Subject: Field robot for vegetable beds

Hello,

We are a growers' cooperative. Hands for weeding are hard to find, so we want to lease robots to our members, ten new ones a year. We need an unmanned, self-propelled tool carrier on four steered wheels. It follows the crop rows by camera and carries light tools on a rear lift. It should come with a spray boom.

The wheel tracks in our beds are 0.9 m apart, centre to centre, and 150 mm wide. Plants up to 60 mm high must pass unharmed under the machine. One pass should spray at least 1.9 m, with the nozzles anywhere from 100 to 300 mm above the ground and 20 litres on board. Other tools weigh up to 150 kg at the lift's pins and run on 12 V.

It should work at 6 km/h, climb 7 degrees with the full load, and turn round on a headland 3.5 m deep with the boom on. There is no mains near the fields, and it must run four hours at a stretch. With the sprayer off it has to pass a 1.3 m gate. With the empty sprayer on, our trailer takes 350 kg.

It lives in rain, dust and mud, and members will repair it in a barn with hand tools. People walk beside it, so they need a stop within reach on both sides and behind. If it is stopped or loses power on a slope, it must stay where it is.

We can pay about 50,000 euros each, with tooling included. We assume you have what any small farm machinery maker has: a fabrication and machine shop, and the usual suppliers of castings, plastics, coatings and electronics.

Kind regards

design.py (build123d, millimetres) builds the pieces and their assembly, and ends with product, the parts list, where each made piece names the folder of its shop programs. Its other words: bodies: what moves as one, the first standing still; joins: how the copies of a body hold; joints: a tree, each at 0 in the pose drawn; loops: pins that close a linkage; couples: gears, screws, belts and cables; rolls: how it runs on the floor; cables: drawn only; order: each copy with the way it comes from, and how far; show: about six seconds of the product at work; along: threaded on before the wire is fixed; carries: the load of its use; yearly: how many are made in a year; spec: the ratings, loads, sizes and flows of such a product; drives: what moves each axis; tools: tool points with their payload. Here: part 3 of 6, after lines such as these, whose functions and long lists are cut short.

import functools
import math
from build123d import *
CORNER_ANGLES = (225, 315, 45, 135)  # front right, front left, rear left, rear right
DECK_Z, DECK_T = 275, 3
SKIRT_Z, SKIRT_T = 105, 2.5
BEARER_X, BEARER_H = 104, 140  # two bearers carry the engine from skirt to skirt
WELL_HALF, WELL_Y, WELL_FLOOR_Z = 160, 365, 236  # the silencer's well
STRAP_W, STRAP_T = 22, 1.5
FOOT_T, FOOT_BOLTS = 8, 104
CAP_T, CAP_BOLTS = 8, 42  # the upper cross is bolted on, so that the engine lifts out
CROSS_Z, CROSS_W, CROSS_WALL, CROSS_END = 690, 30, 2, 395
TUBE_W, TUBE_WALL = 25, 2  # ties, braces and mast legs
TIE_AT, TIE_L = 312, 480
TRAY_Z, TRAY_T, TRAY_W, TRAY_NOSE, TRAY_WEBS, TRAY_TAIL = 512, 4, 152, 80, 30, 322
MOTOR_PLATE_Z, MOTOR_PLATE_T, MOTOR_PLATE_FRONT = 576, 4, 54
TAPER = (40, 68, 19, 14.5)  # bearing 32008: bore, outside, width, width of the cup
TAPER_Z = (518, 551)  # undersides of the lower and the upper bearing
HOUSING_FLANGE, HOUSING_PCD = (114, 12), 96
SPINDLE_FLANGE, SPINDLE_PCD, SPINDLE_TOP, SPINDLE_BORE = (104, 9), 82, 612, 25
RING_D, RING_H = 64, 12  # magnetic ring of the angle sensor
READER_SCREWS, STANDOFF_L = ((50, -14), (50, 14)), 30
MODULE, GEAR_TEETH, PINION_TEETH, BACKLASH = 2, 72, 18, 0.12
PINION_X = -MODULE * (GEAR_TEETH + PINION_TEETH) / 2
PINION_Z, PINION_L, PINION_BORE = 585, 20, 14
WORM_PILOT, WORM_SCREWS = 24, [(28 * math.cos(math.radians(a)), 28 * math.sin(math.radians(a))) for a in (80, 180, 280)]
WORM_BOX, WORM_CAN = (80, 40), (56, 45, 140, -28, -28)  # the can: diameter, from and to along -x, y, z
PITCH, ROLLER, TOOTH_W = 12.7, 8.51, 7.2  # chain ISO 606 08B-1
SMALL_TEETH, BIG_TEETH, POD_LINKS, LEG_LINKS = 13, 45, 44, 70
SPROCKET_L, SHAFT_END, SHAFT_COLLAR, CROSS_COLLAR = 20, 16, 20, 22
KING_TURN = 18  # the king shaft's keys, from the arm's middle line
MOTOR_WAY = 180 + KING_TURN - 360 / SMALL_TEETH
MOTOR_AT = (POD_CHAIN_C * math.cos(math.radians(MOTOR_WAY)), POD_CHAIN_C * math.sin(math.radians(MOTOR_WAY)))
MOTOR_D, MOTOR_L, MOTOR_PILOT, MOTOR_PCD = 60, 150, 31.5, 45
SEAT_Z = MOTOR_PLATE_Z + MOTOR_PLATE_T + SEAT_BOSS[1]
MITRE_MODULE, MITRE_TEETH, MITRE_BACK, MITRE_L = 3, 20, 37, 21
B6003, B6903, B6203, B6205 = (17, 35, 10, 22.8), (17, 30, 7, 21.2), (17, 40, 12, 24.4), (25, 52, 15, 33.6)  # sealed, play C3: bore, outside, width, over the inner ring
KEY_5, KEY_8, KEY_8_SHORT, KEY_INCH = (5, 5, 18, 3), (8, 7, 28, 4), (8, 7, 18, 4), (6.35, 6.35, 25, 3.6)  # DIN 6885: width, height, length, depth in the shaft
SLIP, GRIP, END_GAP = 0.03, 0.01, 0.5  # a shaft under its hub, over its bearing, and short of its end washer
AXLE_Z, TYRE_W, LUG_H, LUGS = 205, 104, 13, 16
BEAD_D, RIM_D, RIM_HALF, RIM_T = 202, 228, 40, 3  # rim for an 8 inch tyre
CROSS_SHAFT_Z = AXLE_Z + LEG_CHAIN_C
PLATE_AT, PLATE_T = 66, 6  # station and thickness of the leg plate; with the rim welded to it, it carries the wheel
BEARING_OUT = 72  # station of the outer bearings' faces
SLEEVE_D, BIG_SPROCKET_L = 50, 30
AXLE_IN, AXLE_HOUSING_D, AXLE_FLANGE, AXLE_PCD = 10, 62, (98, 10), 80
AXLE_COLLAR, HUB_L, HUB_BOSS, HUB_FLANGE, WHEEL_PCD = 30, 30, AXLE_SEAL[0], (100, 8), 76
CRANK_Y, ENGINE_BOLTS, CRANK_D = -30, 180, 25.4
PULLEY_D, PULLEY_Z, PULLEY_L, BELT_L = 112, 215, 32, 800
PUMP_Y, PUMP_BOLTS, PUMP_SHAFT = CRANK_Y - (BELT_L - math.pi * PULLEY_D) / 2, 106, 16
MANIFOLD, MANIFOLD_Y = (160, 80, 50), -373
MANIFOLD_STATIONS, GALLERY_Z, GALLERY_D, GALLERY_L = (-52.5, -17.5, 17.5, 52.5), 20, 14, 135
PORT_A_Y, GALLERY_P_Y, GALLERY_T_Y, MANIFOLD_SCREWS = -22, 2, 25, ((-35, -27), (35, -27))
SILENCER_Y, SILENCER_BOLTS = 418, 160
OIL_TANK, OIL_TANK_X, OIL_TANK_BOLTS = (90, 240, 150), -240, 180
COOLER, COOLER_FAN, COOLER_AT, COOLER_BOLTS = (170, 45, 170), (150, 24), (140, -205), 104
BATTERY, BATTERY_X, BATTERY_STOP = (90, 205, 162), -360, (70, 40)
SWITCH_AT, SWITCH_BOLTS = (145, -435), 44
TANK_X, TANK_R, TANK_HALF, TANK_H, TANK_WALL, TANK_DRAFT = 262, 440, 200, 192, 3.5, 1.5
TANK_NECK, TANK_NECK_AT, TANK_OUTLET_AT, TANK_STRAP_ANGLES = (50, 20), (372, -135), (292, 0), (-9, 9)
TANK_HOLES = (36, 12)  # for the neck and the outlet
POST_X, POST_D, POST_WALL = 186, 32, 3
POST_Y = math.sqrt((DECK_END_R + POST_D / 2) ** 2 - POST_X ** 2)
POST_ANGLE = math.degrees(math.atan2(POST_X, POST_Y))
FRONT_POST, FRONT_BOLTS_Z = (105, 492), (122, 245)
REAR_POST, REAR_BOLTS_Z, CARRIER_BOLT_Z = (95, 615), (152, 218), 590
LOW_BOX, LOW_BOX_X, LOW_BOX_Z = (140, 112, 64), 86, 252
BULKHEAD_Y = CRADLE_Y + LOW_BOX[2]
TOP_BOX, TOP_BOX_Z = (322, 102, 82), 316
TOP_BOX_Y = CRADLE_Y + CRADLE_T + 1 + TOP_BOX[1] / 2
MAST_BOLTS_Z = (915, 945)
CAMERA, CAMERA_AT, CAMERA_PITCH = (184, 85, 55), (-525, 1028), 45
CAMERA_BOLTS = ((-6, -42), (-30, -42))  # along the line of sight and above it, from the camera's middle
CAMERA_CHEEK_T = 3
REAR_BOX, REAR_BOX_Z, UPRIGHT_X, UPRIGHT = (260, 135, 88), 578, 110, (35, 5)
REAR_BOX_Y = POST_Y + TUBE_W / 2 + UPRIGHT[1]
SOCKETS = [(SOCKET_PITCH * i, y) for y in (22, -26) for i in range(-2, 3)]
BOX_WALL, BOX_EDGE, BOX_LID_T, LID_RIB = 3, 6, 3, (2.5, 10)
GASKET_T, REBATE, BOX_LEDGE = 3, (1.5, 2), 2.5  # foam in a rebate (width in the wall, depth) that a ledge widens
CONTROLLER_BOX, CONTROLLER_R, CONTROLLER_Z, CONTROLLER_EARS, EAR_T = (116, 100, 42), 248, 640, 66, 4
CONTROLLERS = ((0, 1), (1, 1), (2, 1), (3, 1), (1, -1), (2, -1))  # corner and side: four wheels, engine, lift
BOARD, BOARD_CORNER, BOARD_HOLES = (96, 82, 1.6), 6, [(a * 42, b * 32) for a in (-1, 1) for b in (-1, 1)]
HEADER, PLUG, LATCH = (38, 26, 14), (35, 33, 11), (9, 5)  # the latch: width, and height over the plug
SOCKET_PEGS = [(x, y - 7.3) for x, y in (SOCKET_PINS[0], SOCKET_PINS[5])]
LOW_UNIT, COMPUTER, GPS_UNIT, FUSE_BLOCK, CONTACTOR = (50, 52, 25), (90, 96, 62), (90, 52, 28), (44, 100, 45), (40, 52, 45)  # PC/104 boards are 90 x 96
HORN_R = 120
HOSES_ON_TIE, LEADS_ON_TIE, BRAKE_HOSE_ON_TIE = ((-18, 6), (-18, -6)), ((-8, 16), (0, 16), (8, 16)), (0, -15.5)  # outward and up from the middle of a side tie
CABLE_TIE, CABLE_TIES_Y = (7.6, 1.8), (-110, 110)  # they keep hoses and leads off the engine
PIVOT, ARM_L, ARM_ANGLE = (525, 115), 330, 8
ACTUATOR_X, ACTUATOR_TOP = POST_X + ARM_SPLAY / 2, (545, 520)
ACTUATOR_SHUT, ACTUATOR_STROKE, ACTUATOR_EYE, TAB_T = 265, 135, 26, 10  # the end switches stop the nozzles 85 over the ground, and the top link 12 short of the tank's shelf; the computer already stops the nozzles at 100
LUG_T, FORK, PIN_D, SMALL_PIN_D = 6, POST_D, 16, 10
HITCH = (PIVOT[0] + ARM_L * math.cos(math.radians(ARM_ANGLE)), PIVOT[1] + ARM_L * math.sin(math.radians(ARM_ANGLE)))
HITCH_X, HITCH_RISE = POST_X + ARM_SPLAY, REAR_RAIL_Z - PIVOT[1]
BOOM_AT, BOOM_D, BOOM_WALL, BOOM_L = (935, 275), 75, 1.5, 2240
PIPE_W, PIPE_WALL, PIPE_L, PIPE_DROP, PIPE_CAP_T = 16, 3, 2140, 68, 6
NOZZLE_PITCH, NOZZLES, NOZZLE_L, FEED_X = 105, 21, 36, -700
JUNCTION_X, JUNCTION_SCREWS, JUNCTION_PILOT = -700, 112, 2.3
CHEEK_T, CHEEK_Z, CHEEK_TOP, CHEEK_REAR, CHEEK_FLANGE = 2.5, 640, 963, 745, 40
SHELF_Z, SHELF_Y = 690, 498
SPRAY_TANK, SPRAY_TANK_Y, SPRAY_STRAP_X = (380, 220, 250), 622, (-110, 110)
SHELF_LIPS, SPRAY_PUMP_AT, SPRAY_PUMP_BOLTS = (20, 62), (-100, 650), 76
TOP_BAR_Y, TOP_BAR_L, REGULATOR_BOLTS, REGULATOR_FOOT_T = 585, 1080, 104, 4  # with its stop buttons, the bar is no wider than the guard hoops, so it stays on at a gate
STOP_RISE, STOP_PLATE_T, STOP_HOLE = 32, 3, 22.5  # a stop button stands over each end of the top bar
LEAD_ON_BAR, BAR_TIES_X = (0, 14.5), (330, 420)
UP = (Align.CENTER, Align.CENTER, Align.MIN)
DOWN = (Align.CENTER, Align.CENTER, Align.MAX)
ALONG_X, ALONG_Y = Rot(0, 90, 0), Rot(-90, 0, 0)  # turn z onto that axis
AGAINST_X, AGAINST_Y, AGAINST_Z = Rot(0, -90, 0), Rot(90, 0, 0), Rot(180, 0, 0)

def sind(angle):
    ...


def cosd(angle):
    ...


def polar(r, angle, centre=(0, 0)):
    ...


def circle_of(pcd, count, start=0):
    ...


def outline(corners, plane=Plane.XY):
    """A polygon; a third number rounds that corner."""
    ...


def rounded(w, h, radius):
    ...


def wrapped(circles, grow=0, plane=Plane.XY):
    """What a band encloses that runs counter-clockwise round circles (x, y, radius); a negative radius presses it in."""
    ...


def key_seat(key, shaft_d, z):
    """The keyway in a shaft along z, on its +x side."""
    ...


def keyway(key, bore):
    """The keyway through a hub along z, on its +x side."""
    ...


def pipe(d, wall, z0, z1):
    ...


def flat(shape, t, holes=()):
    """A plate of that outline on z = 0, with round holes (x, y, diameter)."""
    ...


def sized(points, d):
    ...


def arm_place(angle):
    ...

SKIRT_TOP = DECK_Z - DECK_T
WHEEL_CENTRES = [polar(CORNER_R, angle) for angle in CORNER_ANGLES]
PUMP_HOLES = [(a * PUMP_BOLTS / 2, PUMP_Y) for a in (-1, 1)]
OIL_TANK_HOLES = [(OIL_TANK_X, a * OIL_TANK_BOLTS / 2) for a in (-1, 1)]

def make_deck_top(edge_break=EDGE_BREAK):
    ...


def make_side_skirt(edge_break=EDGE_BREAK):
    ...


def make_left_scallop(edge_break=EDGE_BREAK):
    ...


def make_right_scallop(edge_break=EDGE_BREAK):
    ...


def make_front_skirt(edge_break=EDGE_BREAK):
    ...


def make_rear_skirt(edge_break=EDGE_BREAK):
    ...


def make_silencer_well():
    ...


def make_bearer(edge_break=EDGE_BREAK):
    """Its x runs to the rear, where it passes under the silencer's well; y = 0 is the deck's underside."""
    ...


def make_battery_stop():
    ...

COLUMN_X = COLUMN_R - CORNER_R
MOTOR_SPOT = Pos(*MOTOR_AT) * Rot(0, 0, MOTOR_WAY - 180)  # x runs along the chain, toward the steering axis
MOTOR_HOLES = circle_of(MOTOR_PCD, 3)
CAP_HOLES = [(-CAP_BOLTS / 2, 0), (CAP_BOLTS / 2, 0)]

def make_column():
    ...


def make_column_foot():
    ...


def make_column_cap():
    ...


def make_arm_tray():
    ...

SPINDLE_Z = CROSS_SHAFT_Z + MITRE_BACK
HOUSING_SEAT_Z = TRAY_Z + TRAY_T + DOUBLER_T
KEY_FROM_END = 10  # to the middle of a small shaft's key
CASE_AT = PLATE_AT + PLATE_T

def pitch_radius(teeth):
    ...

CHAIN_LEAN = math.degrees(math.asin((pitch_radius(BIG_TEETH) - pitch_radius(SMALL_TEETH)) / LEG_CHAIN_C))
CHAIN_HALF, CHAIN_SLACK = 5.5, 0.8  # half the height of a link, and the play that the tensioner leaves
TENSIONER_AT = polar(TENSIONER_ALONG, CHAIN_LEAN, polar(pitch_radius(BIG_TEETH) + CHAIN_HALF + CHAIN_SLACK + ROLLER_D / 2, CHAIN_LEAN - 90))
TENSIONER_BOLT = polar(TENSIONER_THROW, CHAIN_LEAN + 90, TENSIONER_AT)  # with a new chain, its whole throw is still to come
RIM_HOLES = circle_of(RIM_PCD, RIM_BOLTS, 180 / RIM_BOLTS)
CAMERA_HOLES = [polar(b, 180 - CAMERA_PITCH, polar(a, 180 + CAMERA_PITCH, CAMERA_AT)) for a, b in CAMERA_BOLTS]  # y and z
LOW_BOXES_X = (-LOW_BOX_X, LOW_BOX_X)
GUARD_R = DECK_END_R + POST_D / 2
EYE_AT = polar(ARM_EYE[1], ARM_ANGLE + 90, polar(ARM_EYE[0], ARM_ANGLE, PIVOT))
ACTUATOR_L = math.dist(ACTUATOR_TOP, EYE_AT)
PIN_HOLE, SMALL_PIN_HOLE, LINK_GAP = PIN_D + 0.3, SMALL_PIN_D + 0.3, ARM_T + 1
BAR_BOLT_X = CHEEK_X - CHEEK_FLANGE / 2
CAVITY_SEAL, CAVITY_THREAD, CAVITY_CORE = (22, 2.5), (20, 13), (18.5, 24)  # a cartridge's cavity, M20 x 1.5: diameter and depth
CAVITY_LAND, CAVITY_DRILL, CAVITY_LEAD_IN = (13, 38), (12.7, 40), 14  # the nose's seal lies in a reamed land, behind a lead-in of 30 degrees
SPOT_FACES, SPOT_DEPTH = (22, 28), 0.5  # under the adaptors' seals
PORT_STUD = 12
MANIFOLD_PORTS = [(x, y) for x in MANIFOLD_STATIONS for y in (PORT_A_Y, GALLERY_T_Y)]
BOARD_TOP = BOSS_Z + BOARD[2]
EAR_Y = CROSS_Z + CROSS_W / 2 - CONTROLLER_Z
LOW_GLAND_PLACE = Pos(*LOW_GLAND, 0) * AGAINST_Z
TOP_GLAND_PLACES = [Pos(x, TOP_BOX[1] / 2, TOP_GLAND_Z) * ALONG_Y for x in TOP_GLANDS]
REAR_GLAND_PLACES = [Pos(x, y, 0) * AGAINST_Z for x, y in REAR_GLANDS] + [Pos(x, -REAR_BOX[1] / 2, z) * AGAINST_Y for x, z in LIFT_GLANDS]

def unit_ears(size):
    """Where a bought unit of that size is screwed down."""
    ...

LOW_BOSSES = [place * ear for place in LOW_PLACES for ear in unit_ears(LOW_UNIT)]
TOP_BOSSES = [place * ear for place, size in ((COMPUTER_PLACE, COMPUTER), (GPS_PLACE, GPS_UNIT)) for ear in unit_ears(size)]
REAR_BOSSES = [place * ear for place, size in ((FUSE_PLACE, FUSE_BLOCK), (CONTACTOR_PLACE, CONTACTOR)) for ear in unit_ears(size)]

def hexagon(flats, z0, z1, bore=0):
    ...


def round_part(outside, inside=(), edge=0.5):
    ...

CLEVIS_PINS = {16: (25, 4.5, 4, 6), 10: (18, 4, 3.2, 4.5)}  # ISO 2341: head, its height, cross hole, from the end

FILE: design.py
def roller_chain(teeth, centres, links):
    """Round a sprocket of so many teeth at the origin and a small one on +x, about the plane of the teeth."""
    big, small = pitch_radius(teeth), pitch_radius(SMALL_TEETH)
    lean = math.degrees(math.asin((big - small) / centres))
    leaves, meets = round(teeth * (90 + lean) / 360), links // 2 - round(SMALL_TEETH * (90 - lean) / 360)  # the last and the first pin that lie in a gap

    def pin(k):
        if k <= leaves:
            return polar(big, 180 - 360 * k / teeth)
        if k >= meets:
            return polar(small, 360 * (links / 2 - k) / SMALL_TEETH, (centres, 0))
        return tuple((a * (meets - k) + b * (k - leaves)) / (meets - leaves) for a, b in zip(pin(leaves), pin(meets)))

    circles = [(0, 0, big), (centres, 0, small)]
    with BuildPart() as chain:
        with BuildSketch(Plane.XY.offset(3.9), Plane.XY.offset(-6.9)):
            add(wrapped(circles, CHAIN_HALF))
            add(wrapped(circles, -CHAIN_HALF), mode=Mode.SUBTRACT)
        extrude(amount=3)
        with Locations(*[(pin(abs(k))[0], math.copysign(pin(abs(k))[1], k)) for k in range(1 - links // 2, links // 2 + 1)]):
            Cylinder(ROLLER / 2, 7.8)
    return chain.part


def make_mitre_gear():
    """Its pitch cone's tip is the origin; it has a gap over its keyway."""
    cone, m = MITRE_MODULE * MITRE_TEETH / 2 / sind(45), MITRE_MODULE
    on_cone = lambda share, up: (share * (cone + up) * sind(45), share * (cone - up) * cosd(45))  # radius and z
    involute = lambda r: math.sqrt(max(r / cone / cosd(20), 1) ** 2 - 1) - math.acos(min(cone * cosd(20) / r, 1))
    half_gap = lambda up: (math.pi * m / 4 + 0.12) / cone - involute(cone) + involute(cone + up)
    flank = [(up, (cone + up) * math.tan(half_gap(up))) for up in (-1.25 * m, -0.5 * m, 0, 0.5 * m, 1.3 * m)]
    toe, front = 0.69, MITRE_BACK - MITRE_L
    with BuildPart() as gap:
        for share in (0.6, 1.1):
            with BuildSketch(Plane((share * cone * sind(45), 0, share * cone * cosd(45)), (1, 0, -1), (1, 0, 1))):
                with BuildLine():
                    Polyline(*[(share * up, share * side * w) for side in (1, -1) for up, w in flank[::side]], close=True)
                make_face()
        loft(ruled=True)
    with BuildPart() as gear:
        revolve(outline([(0, front), (13, front), (13, on_cone(toe, -2.2 * m)[1]), on_cone(toe, -2.2 * m), on_cone(toe, m), on_cone(1, m), on_cone(1, -2.5 * m), (20, MITRE_BACK - 1.5), (11, MITRE_BACK - 1.5), (11, MITRE_BACK), (0, MITRE_BACK)], Plane.XZ), Axis.Z)
        with PolarLocations(0, MITRE_TEETH):
            add(gap.part, mode=Mode.SUBTRACT)
        Hole(SHAFT_END / 2)
        add(keyway(KEY_5, SHAFT_END), mode=Mode.SUBTRACT)
    return gear.part


def make_tyre():
    half, crown = TYRE_W / 2, AXLE_Z - LUG_H
    with BuildPart() as lug:
        with BuildSketch(Plane.XZ):
            with BuildLine():
                Polyline(polar(AXLE_Z, 11), (191, half - 1), (172, half), (150, half - 10), (150, 10 - half), (172, -half), (191, 1 - half), polar(AXLE_Z, -11))
                CenterArc((0, 0), AXLE_Z, -11, 22)
            make_face()
        revolve(axis=Axis.Z, revolution_arc=40)
        chevron = outline([(-31, -8), (-19, -12), (16, 24), (31, 56), (11, 56), (0, 28)], Plane.YZ.offset(140))
        extrude(chevron.rotate(Axis.Z, 20), 80, dir=(cosd(20), sind(20), 0), mode=Mode.INTERSECT)
    with BuildPart() as tyre:
        with BuildSketch(Plane.XZ):
            with BuildLine():
                for side in (-1, 1):
                    Polyline((BEAD_D / 2, 0), (BEAD_D / 2, side * (RIM_HALF - 8)), (BEAD_D / 2 + 4, side * (RIM_HALF - 2.6)), (RIM_D / 2, side * (RIM_HALF + 0.9)))
                    ThreePointArc((RIM_D / 2, side * (RIM_HALF + 0.9)), (146, side * half), (178, side * (half - 12)))
                ThreePointArc((178, 12 - half), (crown, 0), (178, half - 12))
            make_face()
        revolve(axis=Axis.Z)
        add([(lug.part.mirror(Plane.XY) if k % 2 else lug.part).rotate(Axis.Z, 180 * k / LUGS, transform=True) for k in range(2 * LUGS)])
    return tyre.part

def make_tyre_valve():
    return round_part([(11.5, -RIM_T, 6), (8, 6, 22), (9.5, 22, 32)])


def make_steering_motor():
    """Under the motor plate, about its output shaft."""
    d, near, far, y, z = WORM_CAN
    with BuildPart() as motor:
        add(round_part([(WORM_BOX[0] - 20, -WORM_BOX[1], -WORM_BOX[1] + 5), (WORM_BOX[0], -WORM_BOX[1] + 5, 0), (WORM_PILOT, 0, 2.5)], edge=0.8))
        with Locations(Pos(0, y, z) * AGAINST_X):
            add(round_part([(26, -22, near), (d, near, far - 8), (22, far - 8, far)], edge=2))
        with Locations((0, 0, 2.5)):
            Cylinder(8.05, 32.5, align=DOWN, mode=Mode.SUBTRACT)
        with Locations(*WORM_SCREWS):
            Cylinder(3, 12, align=DOWN, mode=Mode.SUBTRACT)
    return motor.part


def motor_shaft(steps, key, screw):
    """It ends in a keyed seat for a hub, with a tapped hole."""
    d, start, end = steps[-1]
    with BuildPart() as shaft:
        add(round_part(steps))
        add(key_seat(key, d, (start + end) / 2), mode=Mode.SUBTRACT)
        with Locations((0, 0, end)):
            Cylinder(screw / 2, 2.5 * screw, align=DOWN, mode=Mode.SUBTRACT)
    return shaft.part


WORM_SHAFT = [(16, -29.9, PINION_Z - MOTOR_PLATE_Z), (PINION_BORE - SLIP, PINION_Z - MOTOR_PLATE_Z, PINION_Z + PINION_L - END_GAP - MOTOR_PLATE_Z)]
ORBITAL_SHAFT = [(SHAFT_COLLAR, -39.9, SPINDLE_TOP - SEAT_Z), (SHAFT_END - SLIP, SPINDLE_TOP - SEAT_Z, SPINDLE_TOP + SPROCKET_L - END_GAP - SEAT_Z)]
PULLEY_DROP = DECK_Z - PULLEY_Z - PULLEY_L  # from the deck's top down to a pulley's hub
CRANK_SHAFT = [(35, -59.9, PULLEY_DROP), (CRANK_D - SLIP, PULLEY_DROP, PULLEY_DROP + PULLEY_L - END_GAP)]
PUMP_STEPS = [(22, -39.9, PULLEY_DROP), (PUMP_SHAFT - SLIP, PULLEY_DROP, PULLEY_DROP + PULLEY_L - END_GAP)]
MOTOR_PORTS, BRAKE_PORTS, MOTOR_TACHO, PORT_L = ((-10, -13), (-10, 13)), ((10, -19), (10, 19)), (19, 0), 20  # the two brake ports are one passage; a rear motor has a cap on its second


def hose_tail(flats=17, length=PORT_L):
    with BuildPart() as tail:
        add(hexagon(flats, 0, 9))
        Cylinder(0.44 * flats, length, align=UP)
    return tail.part


def make_wheel_motor():
    with BuildPart() as motor:
        add(round_part([(MOTOR_D, -MOTOR_L, -108), (MOTOR_D - 3, -108, -94), (MOTOR_D, -94, 0), (MOTOR_PILOT, 0, 3)], edge=0.8))
        with Locations(*[Pos(x, y, -MOTOR_L) * AGAINST_Z for x, y in MOTOR_PORTS]):
            add(hose_tail())
        with Locations(*[Pos(x, y, -MOTOR_L) * AGAINST_Z for x, y in BRAKE_PORTS]):
            add(hose_tail(10))
        with Locations((*MOTOR_TACHO, -MOTOR_L)):
            Cylinder(6, PORT_L, align=DOWN)
        with Locations((0, 0, 3)):
            Cylinder(SHAFT_COLLAR / 2 + 0.05, 43, align=DOWN, mode=Mode.SUBTRACT)
        with Locations(*MOTOR_HOLES):
            Cylinder(3, 12, align=DOWN, mode=Mode.SUBTRACT)
    return motor.part


def make_sensor_ring():
    return round_part([(RING_D, 0, 7), (50, 7, RING_H)], [(TAPER[0], 0, RING_H)])


READER_H = 10


def make_sensor_head():
    with BuildPart() as head:
        add(flat(outline([(42, -19, 2), (56, -19, 2), (56, 19, 2), (42, 19, 2)]), 3, sized(READER_SCREWS, 3.4)))
        with Locations((RING_D / 2 + 0.6, 0, 0)):
            Box(56 - RING_D / 2 - 0.6, 18, READER_H, align=(Align.MIN, Align.CENTER, Align.MIN))
    return head.part


def pulley(bore, key):
    r, middle = PULLEY_D / 2, PULLEY_L - 10
    with BuildPart() as wheel:
        rim = [(r + 2.8, middle - 10), (r + 2.8, middle - 6.35), (r - 11, middle - 2.1), (r - 11, middle + 2.1), (r + 2.8, middle + 6.35), (r + 2.8, PULLEY_L)]
        revolve(outline([(bore / 2, 0), (24, 0), (24, middle - 3), (r - 17, middle - 3), (r - 16, middle - 10), *rim, (bore / 2, PULLEY_L)], Plane.XZ), Axis.Z)
        add(keyway(key, bore), mode=Mode.SUBTRACT)
    return wheel.part


def make_belt():
    """About the plane of the grooves, from the engine's pulley toward -y."""
    r, span = PULLEY_D / 2, CRANK_Y - PUMP_Y
    section = lambda plane: outline([(r + 2.8, -6.35), (r + 2.8, 6.35), (r - 7.2, 3.27), (r - 7.2, -3.27)], plane)
    with BuildPart() as belt:
        revolve(section(Plane.XZ), Axis.Z, 180)
        extrude(section(Plane.XZ), span, dir=(0, -1, 0))
        with Locations(Pos(0, -span, 0) * Rot(0, 0, 180)):
            add(belt.part)
    return belt.part


# ---------------------------------------------------------------- bought units on the deck, each from its mounting face
CYLINDER_PLACES = [Rot(0, 0, angle) * Pos(0, 0, z) * ALONG_X for angle, z in ((45, 96), (135, 104))]
EXHAUST_PORTS = [Pos(side * 72, 182, 100) * ALONG_Y for side in (-1, 1)]
STARTER_AT, STARTER_TOP = (-118, -66), 150
ENGINE_TERMINALS = {
    "starter": Pos(STARTER_AT[0], STARTER_AT[1] - 44, 85) * AGAINST_Y, "supply": Pos(STARTER_AT[0], STARTER_AT[1] + 44, 130) * ALONG_Y, "earth": Pos(-114, 0, 9) * AGAINST_X, "return": Pos(0, 114, 9) * ALONG_Y,
    "harness": Pos(92, 105, 300) * ALONG_X, "starter relay": Pos(92, 75, 300) * ALONG_X, "fan": Rot(0, 0, -45) * Pos(110, 0, 150) * ALONG_X, "fuel": Pos(178, 0, 205) * ALONG_X,
    "charge": Pos(-178, 0, 195) * AGAINST_X}


def make_engine():
    with BuildPart() as engine:
        with BuildSketch():
            RectangleRounded(ENGINE_BOLTS + 28, ENGINE_BOLTS + 28, 14)
        extrude(amount=18)
        add(round_part([(196, 18, 60), (208, 60, 72), (196, 72, 175)], edge=3))  # crankcase
        revolve(outline([(0, 175), (165, 175), (165, 252, 30), (100, 262), (96, 286, 14), (25, 292), (0, 292)], Plane.XZ), Axis.Z)  # blower housing and its screen
        with Locations((0, 0, 280)), PolarLocations(58, 12):
            Box(46, 9, 20, align=UP, mode=Mode.SUBTRACT)
        for place in CYLINDER_PLACES:
            with Locations(place):
                Cylinder(41, 206, align=UP)
                with Locations(*[(0, 0, 112 + 11 * k) for k in range(9)]):
                    Box(104, 104, 3, align=UP)
                with Locations((0, 0, 203)):
                    add(soft_block(84, 76, 29, 10))
        with Locations((0, 105, 245)):  # air cleaner
            add(soft_block(160, 100, 122, 22))
        with Locations(Pos(*STARTER_AT, 0)):
            add(round_part([(70, 45, STARTER_TOP), (50, STARTER_TOP, 180)], edge=4))
        with Locations(Pos(90, -30, 60) * ALONG_X):  # oil filter
            add(round_part([(40, -10, 12), (74, 12, 84)], edge=4))
        with Locations(*EXHAUST_PORTS):
            Cylinder(17, 85, align=DOWN)
        with Locations(*ENGINE_TERMINALS.values()):
            Cylinder(6, 20, align=DOWN)
        Cylinder(CRANK_SHAFT[0][0] / 2 + 0.05, 60, align=UP, mode=Mode.SUBTRACT)
        with GridLocations(ENGINE_BOLTS, ENGINE_BOLTS, 2, 2):
            Cylinder(4, 18, align=UP, mode=Mode.SUBTRACT)
    return engine.part


def soft_block(w, d, h, radius, plan=0):
    """It stands on z = 0; its top and upright edges are rounded."""
    with BuildPart() as block:
        with BuildSketch():
            RectangleRounded(w, d, plan or radius + 2)
        extrude(amount=h)
        fillet(block.edges().group_by(Axis.Z)[-1], radius)
    return block.part


PUMP_BODY, PUMP_FLANGE_T = (84, 80, 150), 12
PUMP_PORTS = {"a": Pos(42, -12, 112) * ALONG_X, "b": Pos(-42, -12, 112) * AGAINST_X, "suction": Pos(-42, 18, 62) * AGAINST_X}
PUMP_SERVO, PUMP_DRAIN = Pos(0, 0, PUMP_BODY[2] + 34), Pos(0, 25, PUMP_BODY[2])
PUMP_BRAKE_PORTS = [Pos(-42, -22, 136) * AGAINST_X, Pos(42, -22, 136) * ALONG_X]


def make_pump():
    with BuildPart() as pump:
        add(flat(wrapped([(-PUMP_BOLTS / 2, 0, 14), (0, 0, 39), (PUMP_BOLTS / 2, 0, 14), (0, 0, 39)]), PUMP_FLANGE_T, sized([(x, 0) for x, y in PUMP_HOLES], 9)))
        add(round_part([(50, -6, 0), (72, 0, 40)], edge=0))
        with Locations((0, 0, 40)):
            add(soft_block(PUMP_BODY[0], PUMP_BODY[1], PUMP_BODY[2] - 40, 5))
        with Locations((0, -8, PUMP_BODY[2])):  # the servo that sets the swashplate
            add(soft_block(62, 44, 34, 4))
        with Locations(*PUMP_PORTS.values()):
            add(hose_tail(22))
        with Locations(*PUMP_BRAKE_PORTS):
            add(hose_tail(10))
        with Locations(PUMP_DRAIN):
            add(hose_tail())
        with Locations((0, 0, -6)):
            Cylinder(PUMP_STEPS[0][0] / 2 + 0.05, 46, align=UP, mode=Mode.SUBTRACT)
    return pump.part


def hose_adaptor(thread, flats):
    with BuildPart() as adaptor:
        add(hose_tail(flats))
        Cylinder(thread / 2, PORT_STUD, align=DOWN)
        Hole(thread / 2 - 3)
    return adaptor.part


VALVE_L = 68


def make_wheel_valve():
    with BuildPart() as valve:
        add(round_part([(CAVITY_LAND[0] - SLIP, -34, -21), (17, -21, -11), (CAVITY_THREAD[0], -11, -CAVITY_SEAL[1]), (CAVITY_SEAL[0] - SLIP, -CAVITY_SEAL[1], 0), (13, 0, 9), (33, 9, 55), (17, 55, VALVE_L)]))
        add(hexagon(24, 0, 8))
        with Locations((0, 0, -12)):  # oil enters at the nose and leaves at the side
            Cylinder(4, 22, align=DOWN, mode=Mode.SUBTRACT)
        with Locations((0, 0, -17.5)):
            Cylinder(3, 20, rotation=(90, 0, 0), mode=Mode.SUBTRACT)
    return valve.part


OIL_OUTLET, OIL_RETURN = Pos(0, -OIL_TANK[1] / 2, 40) * AGAINST_Y, Pos(0, -OIL_TANK[1] / 2, 115) * AGAINST_Y


def make_oil_tank():
    with BuildPart() as tank:
        add(soft_block(*OIL_TANK, 10))
        with Locations((0, 60, OIL_TANK[2])):
            add(round_part([(30, 0, 10), (46, 10, 28)], edge=2))
        with Locations(OIL_OUTLET):
            add(hose_tail(22))
        with Locations(OIL_RETURN):
            add(hose_tail())
        with Locations(*[(0, y) for x, y in OIL_TANK_HOLES]):
            Cylinder(4, 18, align=UP, mode=Mode.SUBTRACT)
    return tank.part


COOLER_PORTS = [Pos(side * COOLER_BOLTS / 2, 0, COOLER[2]) for side in (1, -1)]
FAN_PLACE = Pos(0, COOLER[1] / 2, COOLER[2] / 2) * ALONG_Y


def make_oil_cooler():
    w, depth, high = COOLER
    d, thick = COOLER_FAN
    with BuildPart() as cooler:
        add(soft_block(*COOLER, 2))
        with Locations(*[(0, -depth / 2, 26 + 9 * k) for k in range(15)]):  # air ways between the oil tubes
            Box(w - 24, depth, 5, mode=Mode.SUBTRACT)
        with Locations(FAN_PLACE):
            add(flat(rounded(d, d, 8), thick))
            with Locations((0, 0, thick)):  # slots of the finger guard
                for radius in range(24, d // 2 - 2, 8):
                    add(pipe(2 * radius + 5, 5, -6, 0), mode=Mode.SUBTRACT)
        with Locations(*COOLER_PORTS):
            add(hose_tail())
        with GridLocations(COOLER_BOLTS, 1, 2, 1):
            Cylinder(4, 18, align=UP, mode=Mode.SUBTRACT)
    return cooler.part


BATTERY_POSTS = [Pos(24, side * 84, BATTERY[2] + 14) for side in (-1, 1)]  # plus and minus
FUSE_BAR_T, FUSE_OUTLET, FUSE_CHARGE = 3, Pos(-32, -11, 14) * AGAINST_Y, Pos(-32, 11, 14) * ALONG_Y


def make_battery():
    with BuildPart() as battery:
        add(soft_block(*BATTERY, 4))
        with Locations(*BATTERY_POSTS):
            Cylinder(9, 14, align=DOWN)
        with Locations(BATTERY_POSTS[0]):
            Cylinder(3, 12, align=DOWN, mode=Mode.SUBTRACT)
    return battery.part


def make_battery_fuse():
    """Its bar's hole is the origin; the fuse stands under an insulating cap."""
    at = FUSE_OUTLET.position
    with BuildPart() as fuse:
        add(flat(wrapped([(0, 0, 9), (at.X, 0, 9)]), FUSE_BAR_T, [(0, 0, 6.6)]))
        with Locations((at.X, 0, 0)):
            add(soft_block(-2 * at.Y, -2 * at.Y, 32, 2))
    return fuse.part


def strap(w, h, corner, under):
    """Webbing round a body w wide and h high that stands on a plate; it lies in the plane xz."""
    inside = lambda t: outline([(-w / 2 - t, -under - t), (w / 2 + t, -under - t), (w / 2 + t, h + t, corner + t), (-w / 2 - t, h + t, corner + t)], Plane.XZ)
    with BuildPart() as band:
        extrude(inside(STRAP_T), STRAP_W / 2, both=True)
        with Locations((0, 0, h)):  # buckle
            Box(34, STRAP_W + 8, 8, align=UP)
        extrude(inside(0), STRAP_W, both=True, mode=Mode.SUBTRACT)
    return band.part


SILENCER_D, SILENCER_L, SILENCER_RISE = 88, 280, 56
SILENCER_INLETS = [Pos(side * 72, 0, SILENCER_RISE) * Rot(62, 0, 0) * Pos(0, 0, SILENCER_D / 2 + 16) for side in (-1, 1)]


def make_silencer():
    with BuildPart() as silencer:
        with Locations(Pos(0, 0, SILENCER_RISE) * ALONG_X):
            add(round_part([(SILENCER_D, -SILENCER_L / 2, SILENCER_L / 2)], edge=6))
        with Locations(*[Pos(x, 0, SILENCER_RISE) * Rot(12 * k, 0, 0) * Pos(0, SILENCER_D / 2, 0) for x in (-75, 75) for k in range(-1, 6)]):  # louvres of its heat shield
            Box(110, 6, 4)
        with Locations(*SILENCER_INLETS):
            Cylinder(17, 30, align=DOWN)
        with Locations(Pos(0, 0, SILENCER_RISE) * ALONG_Y):
            add(round_part([(26, 0, 78)], [(23, 0, 78)], 0))
        with Locations((-SILENCER_BOLTS / 2, 0), (SILENCER_BOLTS / 2, 0)):
            Cylinder(12, 22, align=UP)
            Cylinder(4, 18, align=UP, mode=Mode.SUBTRACT)
    return silencer.part


SWITCH_TERMINALS = [Pos(0, 22, z) * ALONG_Y for z in (22, 36)]


def make_main_switch():
    with BuildPart() as switch:
        add(flat(wrapped([(-SWITCH_BOLTS / 2 - 2, 0, 9), (0, 0, 19), (SWITCH_BOLTS / 2 + 2, 0, 9), (0, 0, 19)]), 5, [(side * SWITCH_BOLTS / 2, 0, 6.6) for side in (-1, 1)]))
        add(round_part([(31, 5, 44), (22, 44, 62)], edge=1))
        with Locations(*SWITCH_TERMINALS):
            Cylinder(4, 12, align=DOWN)
        with Locations((0, 0, 62)):
            Cylinder(6, 14, align=DOWN, mode=Mode.SUBTRACT)
    return switch.part


def make_switch_key():
    with BuildPart() as key:
        Cylinder(6, 24, align=UP)
        with Locations((0, 0, 22)):
            add(soft_block(48, 13, 16, 3))
    return key.part


def make_filler_neck():
    d, high = TANK_NECK
    return round_part([(TANK_HOLES[0] - 0.2, -TANK_WALL, 0), (d + 5, 0, 4), (d, 4, high)], [(TANK_HOLES[0] - 5, -TANK_WALL, high)])


def make_fuel_cap():
    with BuildPart() as cap:
        add(round_part([(TANK_NECK[0] + 10, -12, 6)], edge=2))
        Cylinder(TANK_NECK[0] / 2, 12, align=DOWN, mode=Mode.SUBTRACT)
        with Locations((0, 0, -12)), PolarLocations(TANK_NECK[0] / 2 + 7, 10):
            Cylinder(4, 20, align=UP, mode=Mode.SUBTRACT)
    return cap.part


FUEL_TAIL = Pos(-22, 0, 12) * AGAINST_X


def make_fuel_outlet():
    with BuildPart() as outlet:
        add(round_part([(8, 8 - TANK_H, -8), (TANK_HOLES[1] + 2, -8, -TANK_WALL - 0.5), (TANK_HOLES[1] + 0.8, -TANK_WALL - 0.5, 0), (20, 0, 3), (13, 3, 19)]))
        with Locations(FUEL_TAIL):
            Cylinder(4, 22, align=DOWN)
    return outlet.part


# ---------------------------------------------------------------- bought electrics
def make_antenna():
    with BuildPart() as antenna:
        revolve(outline([(0, -12), (4, -12), (4, 0), (50, 0), (62.5, 7), (62.5, 16, 4), (42, 33, 30), (0, 35)], Plane.XZ), Axis.Z)
        with Locations((0, -32, 0)):
            Cylinder(8, 12, align=DOWN)
    return antenna.part


def make_horn():
    """Its bracket's hole is the origin."""
    with BuildPart() as horn:
        add(flat(wrapped([(0, 0, 9), (0, 46, 12)]), 2, [(0, 0, 5.5)]))
        with Locations((0, 46, 0)):
            add(round_part([(30, 2, 12), (66, 12, 26), (40, 26, 32)], edge=2))
    return horn.part


CAMERA_SOCKET = Pos(45, 16, -CAMERA[2] / 2 - 12) * AGAINST_Z


def make_camera():
    """It looks along +y; a lug under it goes between the cheeks."""
    w, depth, high = CAMERA
    with BuildPart() as camera:
        Box(w, depth, high)
        fillet(camera.edges(), 5)
        with Locations(*[Pos(side * 55, depth / 2, 0) * ALONG_Y for side in (-1, 1)]):
            Cylinder(15, 3, align=DOWN, mode=Mode.SUBTRACT)
            Cylinder(9, 1, align=DOWN)
            Cylinder(6, 4, align=DOWN)
        lug = wrapped([(*CAMERA_BOLTS[1], 9), (*CAMERA_BOLTS[0], 9), (CAMERA_BOLTS[0][0], -15, 9), (CAMERA_BOLTS[1][0], -15, 9)])
        with Locations(Plane.YZ.offset(-CROSS_W / 2)):
            add(flat(lug, CROSS_W, sized(CAMERA_BOLTS, 6.6)))
        with Locations(CAMERA_SOCKET):
            Cylinder(7, 14, align=DOWN)
    return camera.part


def eared_unit(size):
    w, length, high = size
    with BuildPart() as unit:
        add(soft_block(w, length, high, 1.5))
        add(flat(outline([(-9, -length / 2 - 10, 3), (9, -length / 2 - 10, 3), (9, length / 2 + 10, 3), (-9, length / 2 + 10, 3)]), 2, [(0, ear.position.Y, 3.2) for ear in unit_ears(size)]))
    return unit.part


def make_computer():
    w, length, high = COMPUTER
    with BuildPart() as stack:
        add(eared_unit((w, length, 4)))
        with Locations(*[(0, 0, 8 + 15.24 * k) for k in range(4)]):  # processor, CAN, serial and Ethernet boards
            Box(w, length, 1.6, align=UP)
            with Locations((-8, 6, 1.6)):
                Box(40, 40, 5, align=UP)
        with Locations((w / 2 - 10, 0, 8)):
            Box(10, 78, 3 * 15.24, align=UP)
        with GridLocations(w - 10, length - 10, 2, 2):
            Cylinder(2.4, high - 5, align=UP)
    return stack.part


def make_controller_socket():
    """On the board's edge, open toward -y."""
    with BuildPart() as socket:
        Box(*HEADER, align=(Align.CENTER, Align.MIN, Align.MIN))
        with Locations((0, 0, HEADER[2] / 2)):
            Box(PLUG[0], 20, PLUG[2], mode=Mode.SUBTRACT)
        with Locations((0, 10, 0)):  # room for the bent pins
            Box(PLUG[0] - 2, HEADER[1] - 11, PLUG[2], align=(Align.CENTER, Align.MIN, Align.MIN), mode=Mode.SUBTRACT)
        with Locations(*[(x, y + BOARD[1] / 2) for x, y in SOCKET_PEGS]):
            Cylinder(1.4, 3.5, align=DOWN)
    return socket.part


def make_controller_plug():
    with BuildPart() as plug:
        with Locations((0, 10, HEADER[2] / 2)):
            Box(*PLUG, align=(Align.CENTER, Align.MAX, Align.CENTER))
            Box(PLUG[0] - 2, PLUG[1], PLUG[2] - 2, align=(Align.CENTER, Align.MAX, Align.CENTER), mode=Mode.SUBTRACT)  # room for the leads and their contacts
        with Locations((0, 11 - PLUG[1], (HEADER[2] + PLUG[2]) / 2)):  # the latch rocks on a web, and is pressed at its outer end
            with Locations((0, 0, LATCH[1])):
                Box(LATCH[0], PLUG[1] - 5, 2, align=(Align.CENTER, Align.MIN, Align.MAX))
            with Locations((0, 14, 0)):
                Box(LATCH[0], 2, LATCH[1], align=UP)
    return plug.part


def make_implement_socket():
    with BuildPart() as socket:
        add(round_part([(20, -12, 0), (28, 0, 3), (23, 3, 14)]))
        with Locations((0, 0, 14)):
            Cylinder(8.5, 8, align=DOWN, mode=Mode.SUBTRACT)
    return socket.part


def make_implement_plug():
    return round_part([(17, -8, 0), (25, 0, 16), (19, 16, 34), (12, 34, 42)], edge=1)


def tied_round(bundle):
    """A cable tie round a square tube and what runs along it, as circles (x, y, radius); its head is on +x."""
    wide, t = CABLE_TIE
    with BuildPart() as band:
        with BuildSketch():
            add(wrapped(bundle, t))
            with Locations((TUBE_W / 2, 0)):
                Rectangle(8, 10, align=(Align.MIN, Align.CENTER))
            add(wrapped(bundle), mode=Mode.SUBTRACT)
        extrude(amount=wide / 2, both=True)
    return band.part


TUBE_CORNERS = [(*at, TUBE_WALL + 1) for at in circle_of(math.sqrt(2) * (TUBE_W - 2 * TUBE_WALL - 2), 4, -45)]


def make_cable_tie():
    return tied_round([*TUBE_CORNERS[:2], (*LEADS_ON_TIE[2], 3.5), (*LEADS_ON_TIE[0], 3.5), *sized(HOSES_ON_TIE, 5.5), (*BRAKE_HOSE_ON_TIE, 3)])


def make_bar_tie():
    return tied_round([*TUBE_CORNERS[:2], (*LEAD_ON_BAR, 2), *TUBE_CORNERS[2:]])


def make_stop_button():
    return round_part([(21, -44, -14), (22, -14, 0), (29, 0, 9), (20, 9, 17), (40, 17, 31)], edge=2)


def make_actuator_case():
    """From its rear pin, which lies along x; the rod leaves along z, and the motor lies on +y."""
    with BuildPart() as case:
        add(round_part([(ACTUATOR_EYE, -12, 24), (38, 24, ACTUATOR_SHUT - 34)], edge=2))
        with Locations((0, 0, 24)):
            add(flat(wrapped([(0, 0, 23), (0, 48, 29)]), 44))
        with Locations((0, 48, 0)):
            add(round_part([(54, 68, 168), (30, 168, 174)], edge=2))
        with Locations((0, 0, 20)):
            Box(TAB_T + 0.5, 60, 40, align=DOWN, mode=Mode.SUBTRACT)
        with Locations(ALONG_X):
            Cylinder(SMALL_PIN_HOLE / 2, 40, mode=Mode.SUBTRACT)
        with Locations((0, 0, 36)):
            Cylinder(10.05, ACTUATOR_SHUT, align=UP, mode=Mode.SUBTRACT)
    return case.part


def make_actuator_rod():
    """From its fork's pin, toward -z."""
    with BuildPart() as rod:
        add(round_part([(20, 37 - ACTUATOR_SHUT, -32), (ACTUATOR_EYE, -32, 12)], edge=1))
        with Locations((0, 0, -20)):
            Box(TAB_T + 0.5, 60, 40, align=UP, mode=Mode.SUBTRACT)
        with Locations(ALONG_X):
            Cylinder(SMALL_PIN_HOLE / 2, 40, mode=Mode.SUBTRACT)
    return rod.part


# ---------------------------------------------------------------- bought parts of the sprayer
SPRAY_TANK_EDGE = 28
SPRAY_OUTLET = Pos(-SPRAY_TANK[0] / 2 + 40, SPRAY_TANK[1] / 2, 36) * ALONG_Y


def make_spray_tank():
    with BuildPart() as tank:
        add(soft_block(*SPRAY_TANK, SPRAY_TANK_EDGE))
        with Locations((0, 30, SPRAY_TANK[2])):
            add(round_part([(84, 0, 8), (100, 8, 26)], edge=3))
        with Locations(SPRAY_OUTLET):
            add(hose_tail())
    return tank.part


SPRAY_PUMP_PORTS = [Pos(x, -44, 42) * AGAINST_Y for x in (-78, -56)]


def make_spray_pump():
    """It stands on its foot, along x."""
    with BuildPart() as pump:
        add(flat(rounded(SPRAY_PUMP_BOLTS + 18, 40, 5), 9, [(side * SPRAY_PUMP_BOLTS / 2, 0, 5) for side in (-1, 1)]))
        Box(50, 30, 22, align=UP)
        with Locations(Pos(0, 0, 42) * ALONG_X):
            add(round_part([(60, -90, -44), (54, -44, 62)], edge=3))
        with Locations(*SPRAY_PUMP_PORTS):
            Cylinder(7, PORT_L, align=DOWN)
    return pump.part


REGULATOR_PORTS = [Pos(side * 38, 0, 26) * turn for side, turn in ((-1, AGAINST_X), (1, ALONG_X))]


def make_regulator():
    with BuildPart() as regulator:
        add(flat(rounded(REGULATOR_BOLTS + 20, TUBE_W, 5), REGULATOR_FOOT_T, [(side * REGULATOR_BOLTS / 2, 0, 6.6) for side in (-1, 1)]))
        add(soft_block(56, 36, 40, 5))
        Cylinder(7, 56, align=UP)
        with Locations(Pos(0, 12, 72) * AGAINST_Y):  # gauge
            add(round_part([(50, 0, 24)], edge=2))
        with Locations(*REGULATOR_PORTS):
            Cylinder(7, 14, align=DOWN)
    return regulator.part


def make_nozzle():
    with BuildPart() as nozzle:
        add(round_part([(8, -5, 0), (13, 0, 20), (19, 20, 31), (9, 31, NOZZLE_L)], [(3, -5, NOZZLE_L)]))
        add(hexagon(14, 0, 6, 3))
    return nozzle.part


def make_flush_plug():
    with BuildPart() as plug:
        add(hexagon(12, 0, 5))
        Cylinder(4, PIPE_CAP_T, align=DOWN)
    return plug.part


FEED_TAIL, FEED_LEAD = Pos(0, 34, 22) * ALONG_Y, Pos(34, 18, 22) * ALONG_Y


def make_feed_valve():
    with BuildPart() as valve:
        add(round_part([(8, -5, 0), (14, 0, 8)]))
        with Locations((0, 0, 8)):
            add(soft_block(34, 30, 30, 3))
        with Locations(FEED_TAIL):
            Cylinder(6, 22, align=DOWN)
        with Locations(Pos(14, 0, 22) * ALONG_X):  # coil
            Cylinder(12, 34, align=UP)
        with Locations(FEED_LEAD):
            Cylinder(4, 12, align=DOWN)
        with Locations(FEED_TAIL, Pos(0, 0, -5) * AGAINST_Z):
            Cylinder(2.5, 30, align=DOWN, mode=Mode.SUBTRACT)
        with Locations((0, 0, FEED_TAIL.position.Z)):
            Sphere(5, mode=Mode.SUBTRACT)
    return valve.part


JUNCTION = (JUNCTION_SCREWS - 12, 46, 34)


def make_junction_box():
    with BuildPart() as box:
        with Locations(Rot(0, 0, 90)):
            add(eared_unit((JUNCTION[1], JUNCTION[0], JUNCTION[2])))
    return box.part


# ---------------------------------------------------------------- where the copies go
SIDES = (-1, 1)
ARMS, LEGS = [arm_place(angle) for angle in CORNER_ANGLES], [Pos(x, y, 0) for x, y in WHEEL_CENTRES]
HERE, ABOUT_TURN = Location(), Rot(0, 0, 180)
ON_EDGE = Plane.YZ.location  # a plate's x to the rear, its y up, its thickness along x


def in_arms(*places):
    return [arm * place for arm in ARMS for place in places]


def in_legs(*places):
    return [leg * place for leg in LEGS for place in places]


def at_height(points, z, turn=HERE):
    return [Pos(x, y, z) * turn for x, y in points]


def on_axle(station):
    return Pos(-station, 0, AXLE_Z) * AGAINST_X


def on_cross_shaft(station):
    return Pos(-station, 0, CROSS_SHAFT_Z) * AGAINST_X


def on_king_shaft(z):
    return Pos(0, 0, z) * Rot(0, 0, KING_TURN)


def on_motor_shaft(z):
    return Pos(*MOTOR_AT, z) * Rot(0, 0, MOTOR_WAY)


def on_seat(points, z):
    return [SEAT_PLACE * place for place in at_height(points, z)]


def beside_tray(xs, z, out):
    return [Pos(x, side * (TRAY_W / 2 + out), z) * Rot(-90 * side, 0, 0) for side in SIDES for x in xs]


def on_pinion(z):
    return Pos(PINION_X, 0, z) * Rot(0, 0, 180 / PINION_TEETH)


def in_seat(key, shaft_d, z):
    return Pos(shaft_d / 2 - key[3], 0, z) * ALONG_X


def on_edge(x, y, z, t):
    return Pos(x - t / 2, y, z) * ON_EDGE


def frame_of(origin, x_dir, y_dir):
    return Plane(origin, x_dir, Vector(x_dir).cross(Vector(y_dir))).location


# The six small hubs of a corner, each from its outer face: both mitre gears, the three small sprockets and the pinion
SMALL_HUBS = [place for arm, leg in zip(ARMS, LEGS) for place in (
    arm * on_king_shaft(SPINDLE_Z - MITRE_L) * AGAINST_Z, leg * on_cross_shaft(MITRE_BACK - MITRE_L) * AGAINST_Z, arm * on_king_shaft(SPINDLE_TOP + SPROCKET_L),
    leg * on_cross_shaft(BEARING_OUT + SPROCKET_L), arm * on_motor_shaft(SPINDLE_TOP + SPROCKET_L), arm * on_pinion(PINION_Z + PINION_L))]
HUB_SEATS = [(SHAFT_END, KEY_FROM_END + END_GAP)] * 4 + [(SHAFT_END, (SPROCKET_L + END_GAP) / 2), (PINION_BORE, (PINION_L + END_GAP) / 2)]
BIG_HUBS = in_legs(on_axle(AXLE_IN - HUB_L) * AGAINST_Z, on_axle(BEARING_OUT + BIG_SPROCKET_L))
CRANK, PUMP = Pos(0, CRANK_Y, DECK_Z), Pos(0, PUMP_Y, DECK_Z)
CRANK_HUB, PUMP_HUB = [Pos(0, y, PULLEY_Z) * AGAINST_Z for y in (CRANK_Y, PUMP_Y)]
SMALL_KEYS = [hub * in_seat(KEY_5, d, -back) for hub, (d, back) in zip(SMALL_HUBS + [PUMP_HUB], HUB_SEATS * 4 + [(PUMP_SHAFT, (PULLEY_L + END_GAP) / 2)])]
BEARINGS_6003 = in_legs(Pos(0, 0, SPINDLE_Z))
BEARINGS_6203 = in_legs(on_cross_shaft(MITRE_BACK), on_cross_shaft(BEARING_OUT - B6203[2]))
BEARINGS_6903 = in_legs(Pos(0, 0, SPINDLE_TOP - B6903[2]))
BEARINGS_6205 = in_legs(on_axle(AXLE_IN), on_axle(BEARING_OUT - B6205[2]))
TAPERS = in_legs(Pos(0, 0, TAPER_Z[0] + TAPER[2]) * AGAINST_Z, Pos(0, 0, TAPER_Z[1]))
TENSIONERS = in_legs(on_axle(CASE_AT) * Pos(*TENSIONER_AT) * Rot(0, 0, CHAIN_LEAN + 90))
TENSIONER_BOLTS = in_legs(on_axle(PLATE_AT) * Pos(*TENSIONER_BOLT) * AGAINST_Z)
OPEN_SIDE = on_axle(0) * AGAINST_Z
RIM_SCREWS = in_legs(*[OPEN_SIDE * Pos(x, y, RIM_T) for x, y in RIM_HOLES])
CHAIN_PLANE = SPROCKET_L - TOOTH_W / 2
READER_Z = HOUSING_SEAT_Z + HOUSING_FLANGE[1] + STANDOFF_L
SEAT_PLACE = Pos(0, 0, SEAT_Z) * MOTOR_SPOT

MANIFOLD_PLACE, SILENCER_PLACE = Pos(0, MANIFOLD_Y, DECK_Z), Pos(0, SILENCER_Y, WELL_FLOOR_Z)
VALVES = [MANIFOLD_PLACE * Pos(x, -MANIFOLD[1] / 2, GALLERY_Z) * AGAINST_Y for x in MANIFOLD_STATIONS]
PORT_ADAPTORS = [MANIFOLD_PLACE * Pos(x, y, MANIFOLD[2] - SPOT_DEPTH) for x, y in MANIFOLD_PORTS]
GALLERY_ADAPTORS = [MANIFOLD_PLACE * Pos(MANIFOLD[0] / 2 - SPOT_DEPTH, GALLERY_P_Y, GALLERY_Z) * ALONG_X, MANIFOLD_PLACE * Pos(SPOT_DEPTH - MANIFOLD[0] / 2, GALLERY_T_Y, GALLERY_Z) * AGAINST_X]
OIL_TANK_PLACE, BATTERY_PLACE, SWITCH_PLACE = Pos(OIL_TANK_X, 0, DECK_Z), Pos(BATTERY_X, 0, DECK_Z), Pos(*SWITCH_AT, DECK_Z)
COOLER_PLACE, BATTERY_FUSE_PLACE = Pos(*COOLER_AT, DECK_Z), BATTERY_PLACE * BATTERY_POSTS[0]
FUEL_OUTLET_PLACE = Pos(*TANK_OUTLET_AT, DECK_Z + TANK_H)

TIES = [Rot(0, 0, angle + 45) * Pos(TIE_AT, 0, TRAY_Z - TUBE_W / 2) * Rot(0, 0, 90) for angle in CORNER_ANGLES]
SIDE_TIES = {side: frame_of((side * TIE_AT, 0, TRAY_Z - TUBE_W / 2), (side, 0, 0), (0, 0, 1)) for side in SIDES}
CAP_SCREWS = in_arms(*[Pos(COLUMN_X + x, y, CROSS_Z + CROSS_W) for x, y in CAP_HOLES])

REAR_POSTS = [Rot(0, 0, -side * POST_ANGLE) * Pos(0, GUARD_R, 0) for side in SIDES]  # y points away from the deck
FRONT_POSTS = [ABOUT_TURN * place for place in REAR_POSTS[::-1]]
POST_ENDS = [place * Pos(0, 0, z) * turn for posts, z, turn in ((FRONT_POSTS, FRONT_POST[0], AGAINST_Z), (REAR_POSTS, REAR_POST[0], AGAINST_Z), (FRONT_POSTS, FRONT_POST[1], HERE)) for place in posts]
POST_BOLTS = [place * Pos(0, POST_D / 2, z) * ALONG_Y for posts, heights in ((FRONT_POSTS, FRONT_BOLTS_Z), (REAR_POSTS, REAR_BOLTS_Z)) for place in posts for z in heights]
BRACE_BOLTS = [Pos(side * POST_X, end * TIE_AT, TRAY_Z) for end in SIDES for side in SIDES]
CARRIER_BOLTS = [place * Pos(0, POST_D / 2, CARRIER_BOLT_Z) * ALONG_Y for place in REAR_POSTS]
CAMERA_PLACE = frame_of((0, *CAMERA_AT), (-1, 0, 0), (0, -cosd(CAMERA_PITCH), -sind(CAMERA_PITCH)))
CHEEK_GRIP = CROSS_W + 2 * CAMERA_CHEEK_T
CAMERA_SCREWS = [Pos(CHEEK_GRIP / 2, y, z) * ALONG_X for y, z in [(-POST_Y, z) for z in MAST_BOLTS_Z] + CAMERA_HOLES]

ARM_WAY = (0, cosd(ARM_ANGLE), sind(ARM_ANGLE))
LIFT_ARMS = [frame_of((side * POST_X, *PIVOT), ARM_WAY, (side, 0, 0)) for side in SIDES]
ACTUATOR_WAY = (0, (EYE_AT[0] - ACTUATOR_TOP[0]) / ACTUATOR_L, (EYE_AT[1] - ACTUATOR_TOP[1]) / ACTUATOR_L)
ACTUATORS = [Plane((side * ACTUATOR_X, *ACTUATOR_TOP), (-1, 0, 0), ACTUATOR_WAY).location for side in SIDES]
OUTWARD = {-1: AGAINST_X, 1: ABOUT_TURN * AGAINST_X}  # z points away from the middle, x up
BIG_PINS = [Pos(side * (x + FORK / 2 + LUG_T), *at) * OUTWARD[side] for x, at in ((POST_X, PIVOT), (HITCH_X, HITCH)) for side in SIDES]
ACTUATOR_PINS = [Pos(side * (ACTUATOR_X + ACTUATOR_EYE / 2), *at) * OUTWARD[side] for at in (ACTUATOR_TOP, EYE_AT) for side in SIDES]
LINK_PINS = [Pos(LINK_GAP / 2 + LUG_T, y, z + HITCH_RISE) * OUTWARD[1] for y, z in (PIVOT, HITCH)]
BIG_PIN_L, ACTUATOR_PIN_L, LINK_PIN_L = 55, 35, 30
SPLIT_SEAT = 0.9  # eye and legs of a split pin are drawn into the mouths of its hole
SPLIT_PINS = [pin * Pos(0, 0, CLEVIS_PINS[PIN_D][3] - BIG_PIN_L) * ALONG_X * Pos(0, 0, PIN_D / 2 - SPLIT_SEAT) * Rot(0, 0, 90) for pin in BIG_PINS]
SMALL_SPLIT_PINS = [pin * Pos(0, 0, CLEVIS_PINS[SMALL_PIN_D][3] - length) * ALONG_X * Pos(0, 0, SMALL_PIN_D / 2 - SPLIT_SEAT) * Rot(0, 0, 90) for pins, length in ((ACTUATOR_PINS, ACTUATOR_PIN_L), (LINK_PINS, LINK_PIN_L)) for pin in pins]

PIPE_Z = BOOM_AT[1] - PIPE_DROP
FEED_PLACE = Pos(FEED_X, BOOM_AT[0], PIPE_Z - PIPE_W / 2) * AGAINST_Z
JUNCTION_PLACE = Pos(JUNCTION_X, BOOM_AT[0] - BOOM_D / 2, BOOM_AT[1]) * AGAINST_Y
SPRAY_TANK_PLACE = Pos(0, SPRAY_TANK_Y, SHELF_Z)
SPRAY_PUMP_PLACE = Pos(SPRAY_PUMP_AT[0], CHEEK_REAR - CHEEK_T, SPRAY_PUMP_AT[1]) * AGAINST_Y
SPRAY_PUMP_SCREWS = [Pos(SPRAY_PUMP_AT[0] + side * SPRAY_PUMP_BOLTS / 2, CHEEK_REAR, SPRAY_PUMP_AT[1]) * ALONG_Y for side in SIDES]
REGULATOR_PLACE = Pos(0, TOP_BAR_Y, CHEEK_TOP + TUBE_W)
BAR_BOLTS = [REGULATOR_PLACE * Pos(side * BAR_BOLT_X, 0, 0) for side in SIDES]
REGULATOR_SCREWS = [REGULATOR_PLACE * Pos(side * REGULATOR_BOLTS / 2, 0, REGULATOR_FOOT_T) for side in SIDES]
BAR_ENDS = [REGULATOR_PLACE * Pos(side * TOP_BAR_L / 2, 0, -TUBE_W / 2) * OUTWARD[side] for side in SIDES]
BAR_STOPS = [end * Pos(STOP_RISE, 0, STOP_PLATE_T) for end in BAR_ENDS]
BAR_TIES = {side: [REGULATOR_PLACE * frame_of((side * x, 0, -TUBE_W / 2), (0, 1, 0), (0, 0, 1)) for x in BAR_TIES_X] for side in SIDES}
PIPE_ENDS = [Pos(side * PIPE_L / 2, BOOM_AT[0], PIPE_Z) * OUTWARD[side] for side in SIDES]

CONTROLLER_PLACES = [Rot(0, 0, CORNER_ANGLES[k]) * frame_of((CONTROLLER_R, side * CROSS_W / 2, CONTROLLER_Z), (-side, 0, 0), (0, 0, 1)) for k, side in CONTROLLERS]
CONTROLLER_BOLTS = [place * Pos(side * CONTROLLER_EARS / 2, EAR_Y, EAR_T) for place in CONTROLLER_PLACES[:4] for side in SIDES]
CONTROLLER_GRIPS = [CROSS_W + EAR_T * sum(corner == k for corner, _ in CONTROLLERS) for k in range(4) for side in SIDES]
CONTROLLER_SOCKETS = [place * Pos(0, -BOARD[1] / 2, BOARD_TOP) for place in CONTROLLER_PLACES]
HORN_PLACE = Rot(0, 0, CORNER_ANGLES[0]) * frame_of((HORN_R, CROSS_W / 2, CROSS_Z + CROSS_W / 2), (1, 0, 0), (0, 0, -1))
BEAM_SLEEVES = [bolt * Pos(0, 0, -EAR_T - CROSS_W) for bolt in CONTROLLER_BOLTS] + [HORN_PLACE * Pos(0, 0, -CROSS_W)]
LOW_BOXES = [Pos(x, BULKHEAD_Y, LOW_BOX_Z) * AGAINST_Y for x in LOW_BOXES_X]
TOP_BOX_PLACE = Pos(0, TOP_BOX_Y, TOP_BOX_Z)
REAR_BOX_PLACE = frame_of((0, REAR_BOX_Y, REAR_BOX_Z), (-1, 0, 0), (0, 0, 1))
BOXES = [(place, CONTROLLER_BOX) for place in CONTROLLER_PLACES] + [(place, LOW_BOX) for place in LOW_BOXES] + [(TOP_BOX_PLACE, TOP_BOX), (REAR_BOX_PLACE, REAR_BOX)]
LIDS = [place * Pos(0, 0, size[2] - BOX_LID_T) for place, size in BOXES]
GASKETS = [lid * Pos(0, 0, -REBATE[1]) for lid in LIDS]
GLANDS = [box * LOW_GLAND_PLACE for box in LOW_BOXES] + [TOP_BOX_PLACE * place for place in TOP_GLAND_PLACES] + [REAR_BOX_PLACE * place for place in REAR_GLAND_PLACES]
IMPLEMENT_SOCKETS = [REAR_BOX_PLACE * Pos(x, y, REAR_BOX[2]) for x, y in SOCKETS]
IMPLEMENT_PLUGS = [IMPLEMENT_SOCKETS[k] * Pos(0, 0, 14) for k in (4, 8)]
UNIT_BOSSES = [box * boss for box in LOW_BOXES for boss in LOW_BOSSES] + [TOP_BOX_PLACE * boss for boss in TOP_BOSSES] + [REAR_BOX_PLACE * boss for boss in REAR_BOSSES]


def behind(places, grip):
    """Where the nuts of those bolts go."""
    return [place * Pos(0, 0, -grip) * AGAINST_Z for place in places]


def copies(piece, places):
    return [place * piece for place in places]


if __name__ == "__main__":
    low_unit, side_skirt = eared_unit(LOW_UNIT), make_side_skirt()
    assembly = Compound(children=[
        Pos(0, 0, SKIRT_TOP) * make_deck_top(),  # Deck top-1
        *copies(side_skirt, (HERE, ABOUT_TURN)),  # Side skirt
        *copies(make_left_scallop(), (HERE, ABOUT_TURN)),  # Left scallop
        *copies(make_right_scallop(), (HERE, ABOUT_TURN)),  # Right scallop
        ABOUT_TURN * make_front_skirt(),  # Front skirt-1
        HERE * make_rear_skirt(),  # Rear skirt-1
        Pos(0, 0, WELL_FLOOR_Z - SKIRT_T) * make_silencer_well(),  # Silencer well-1
        *copies(make_bearer(), [on_edge(side * BEARER_X, 0, SKIRT_TOP, DECK_T) for side in SIDES]),  # Bearer
        *copies(make_battery_stop(), [BATTERY_PLACE * turn * Pos(0, -BATTERY[1] / 2 - 0.5, 0) * AGAINST_Y for turn in (HERE, ABOUT_TURN)]),  # Battery stop

        *copies(make_column_foot(), in_arms(Pos(COLUMN_X, 0, DECK_Z))),  # Column foot
        *copies(make_column(), in_arms(Pos(COLUMN_X, 0, DECK_Z + FOOT_T))),  # Column
        *copies(make_column_cap(), in_arms(Pos(COLUMN_X, 0, CROSS_Z - CAP_T))),  # Column cap
        *copies(make_arm_tray(), in_arms(Pos(0, 0, TRAY_Z))),  # Arm tray
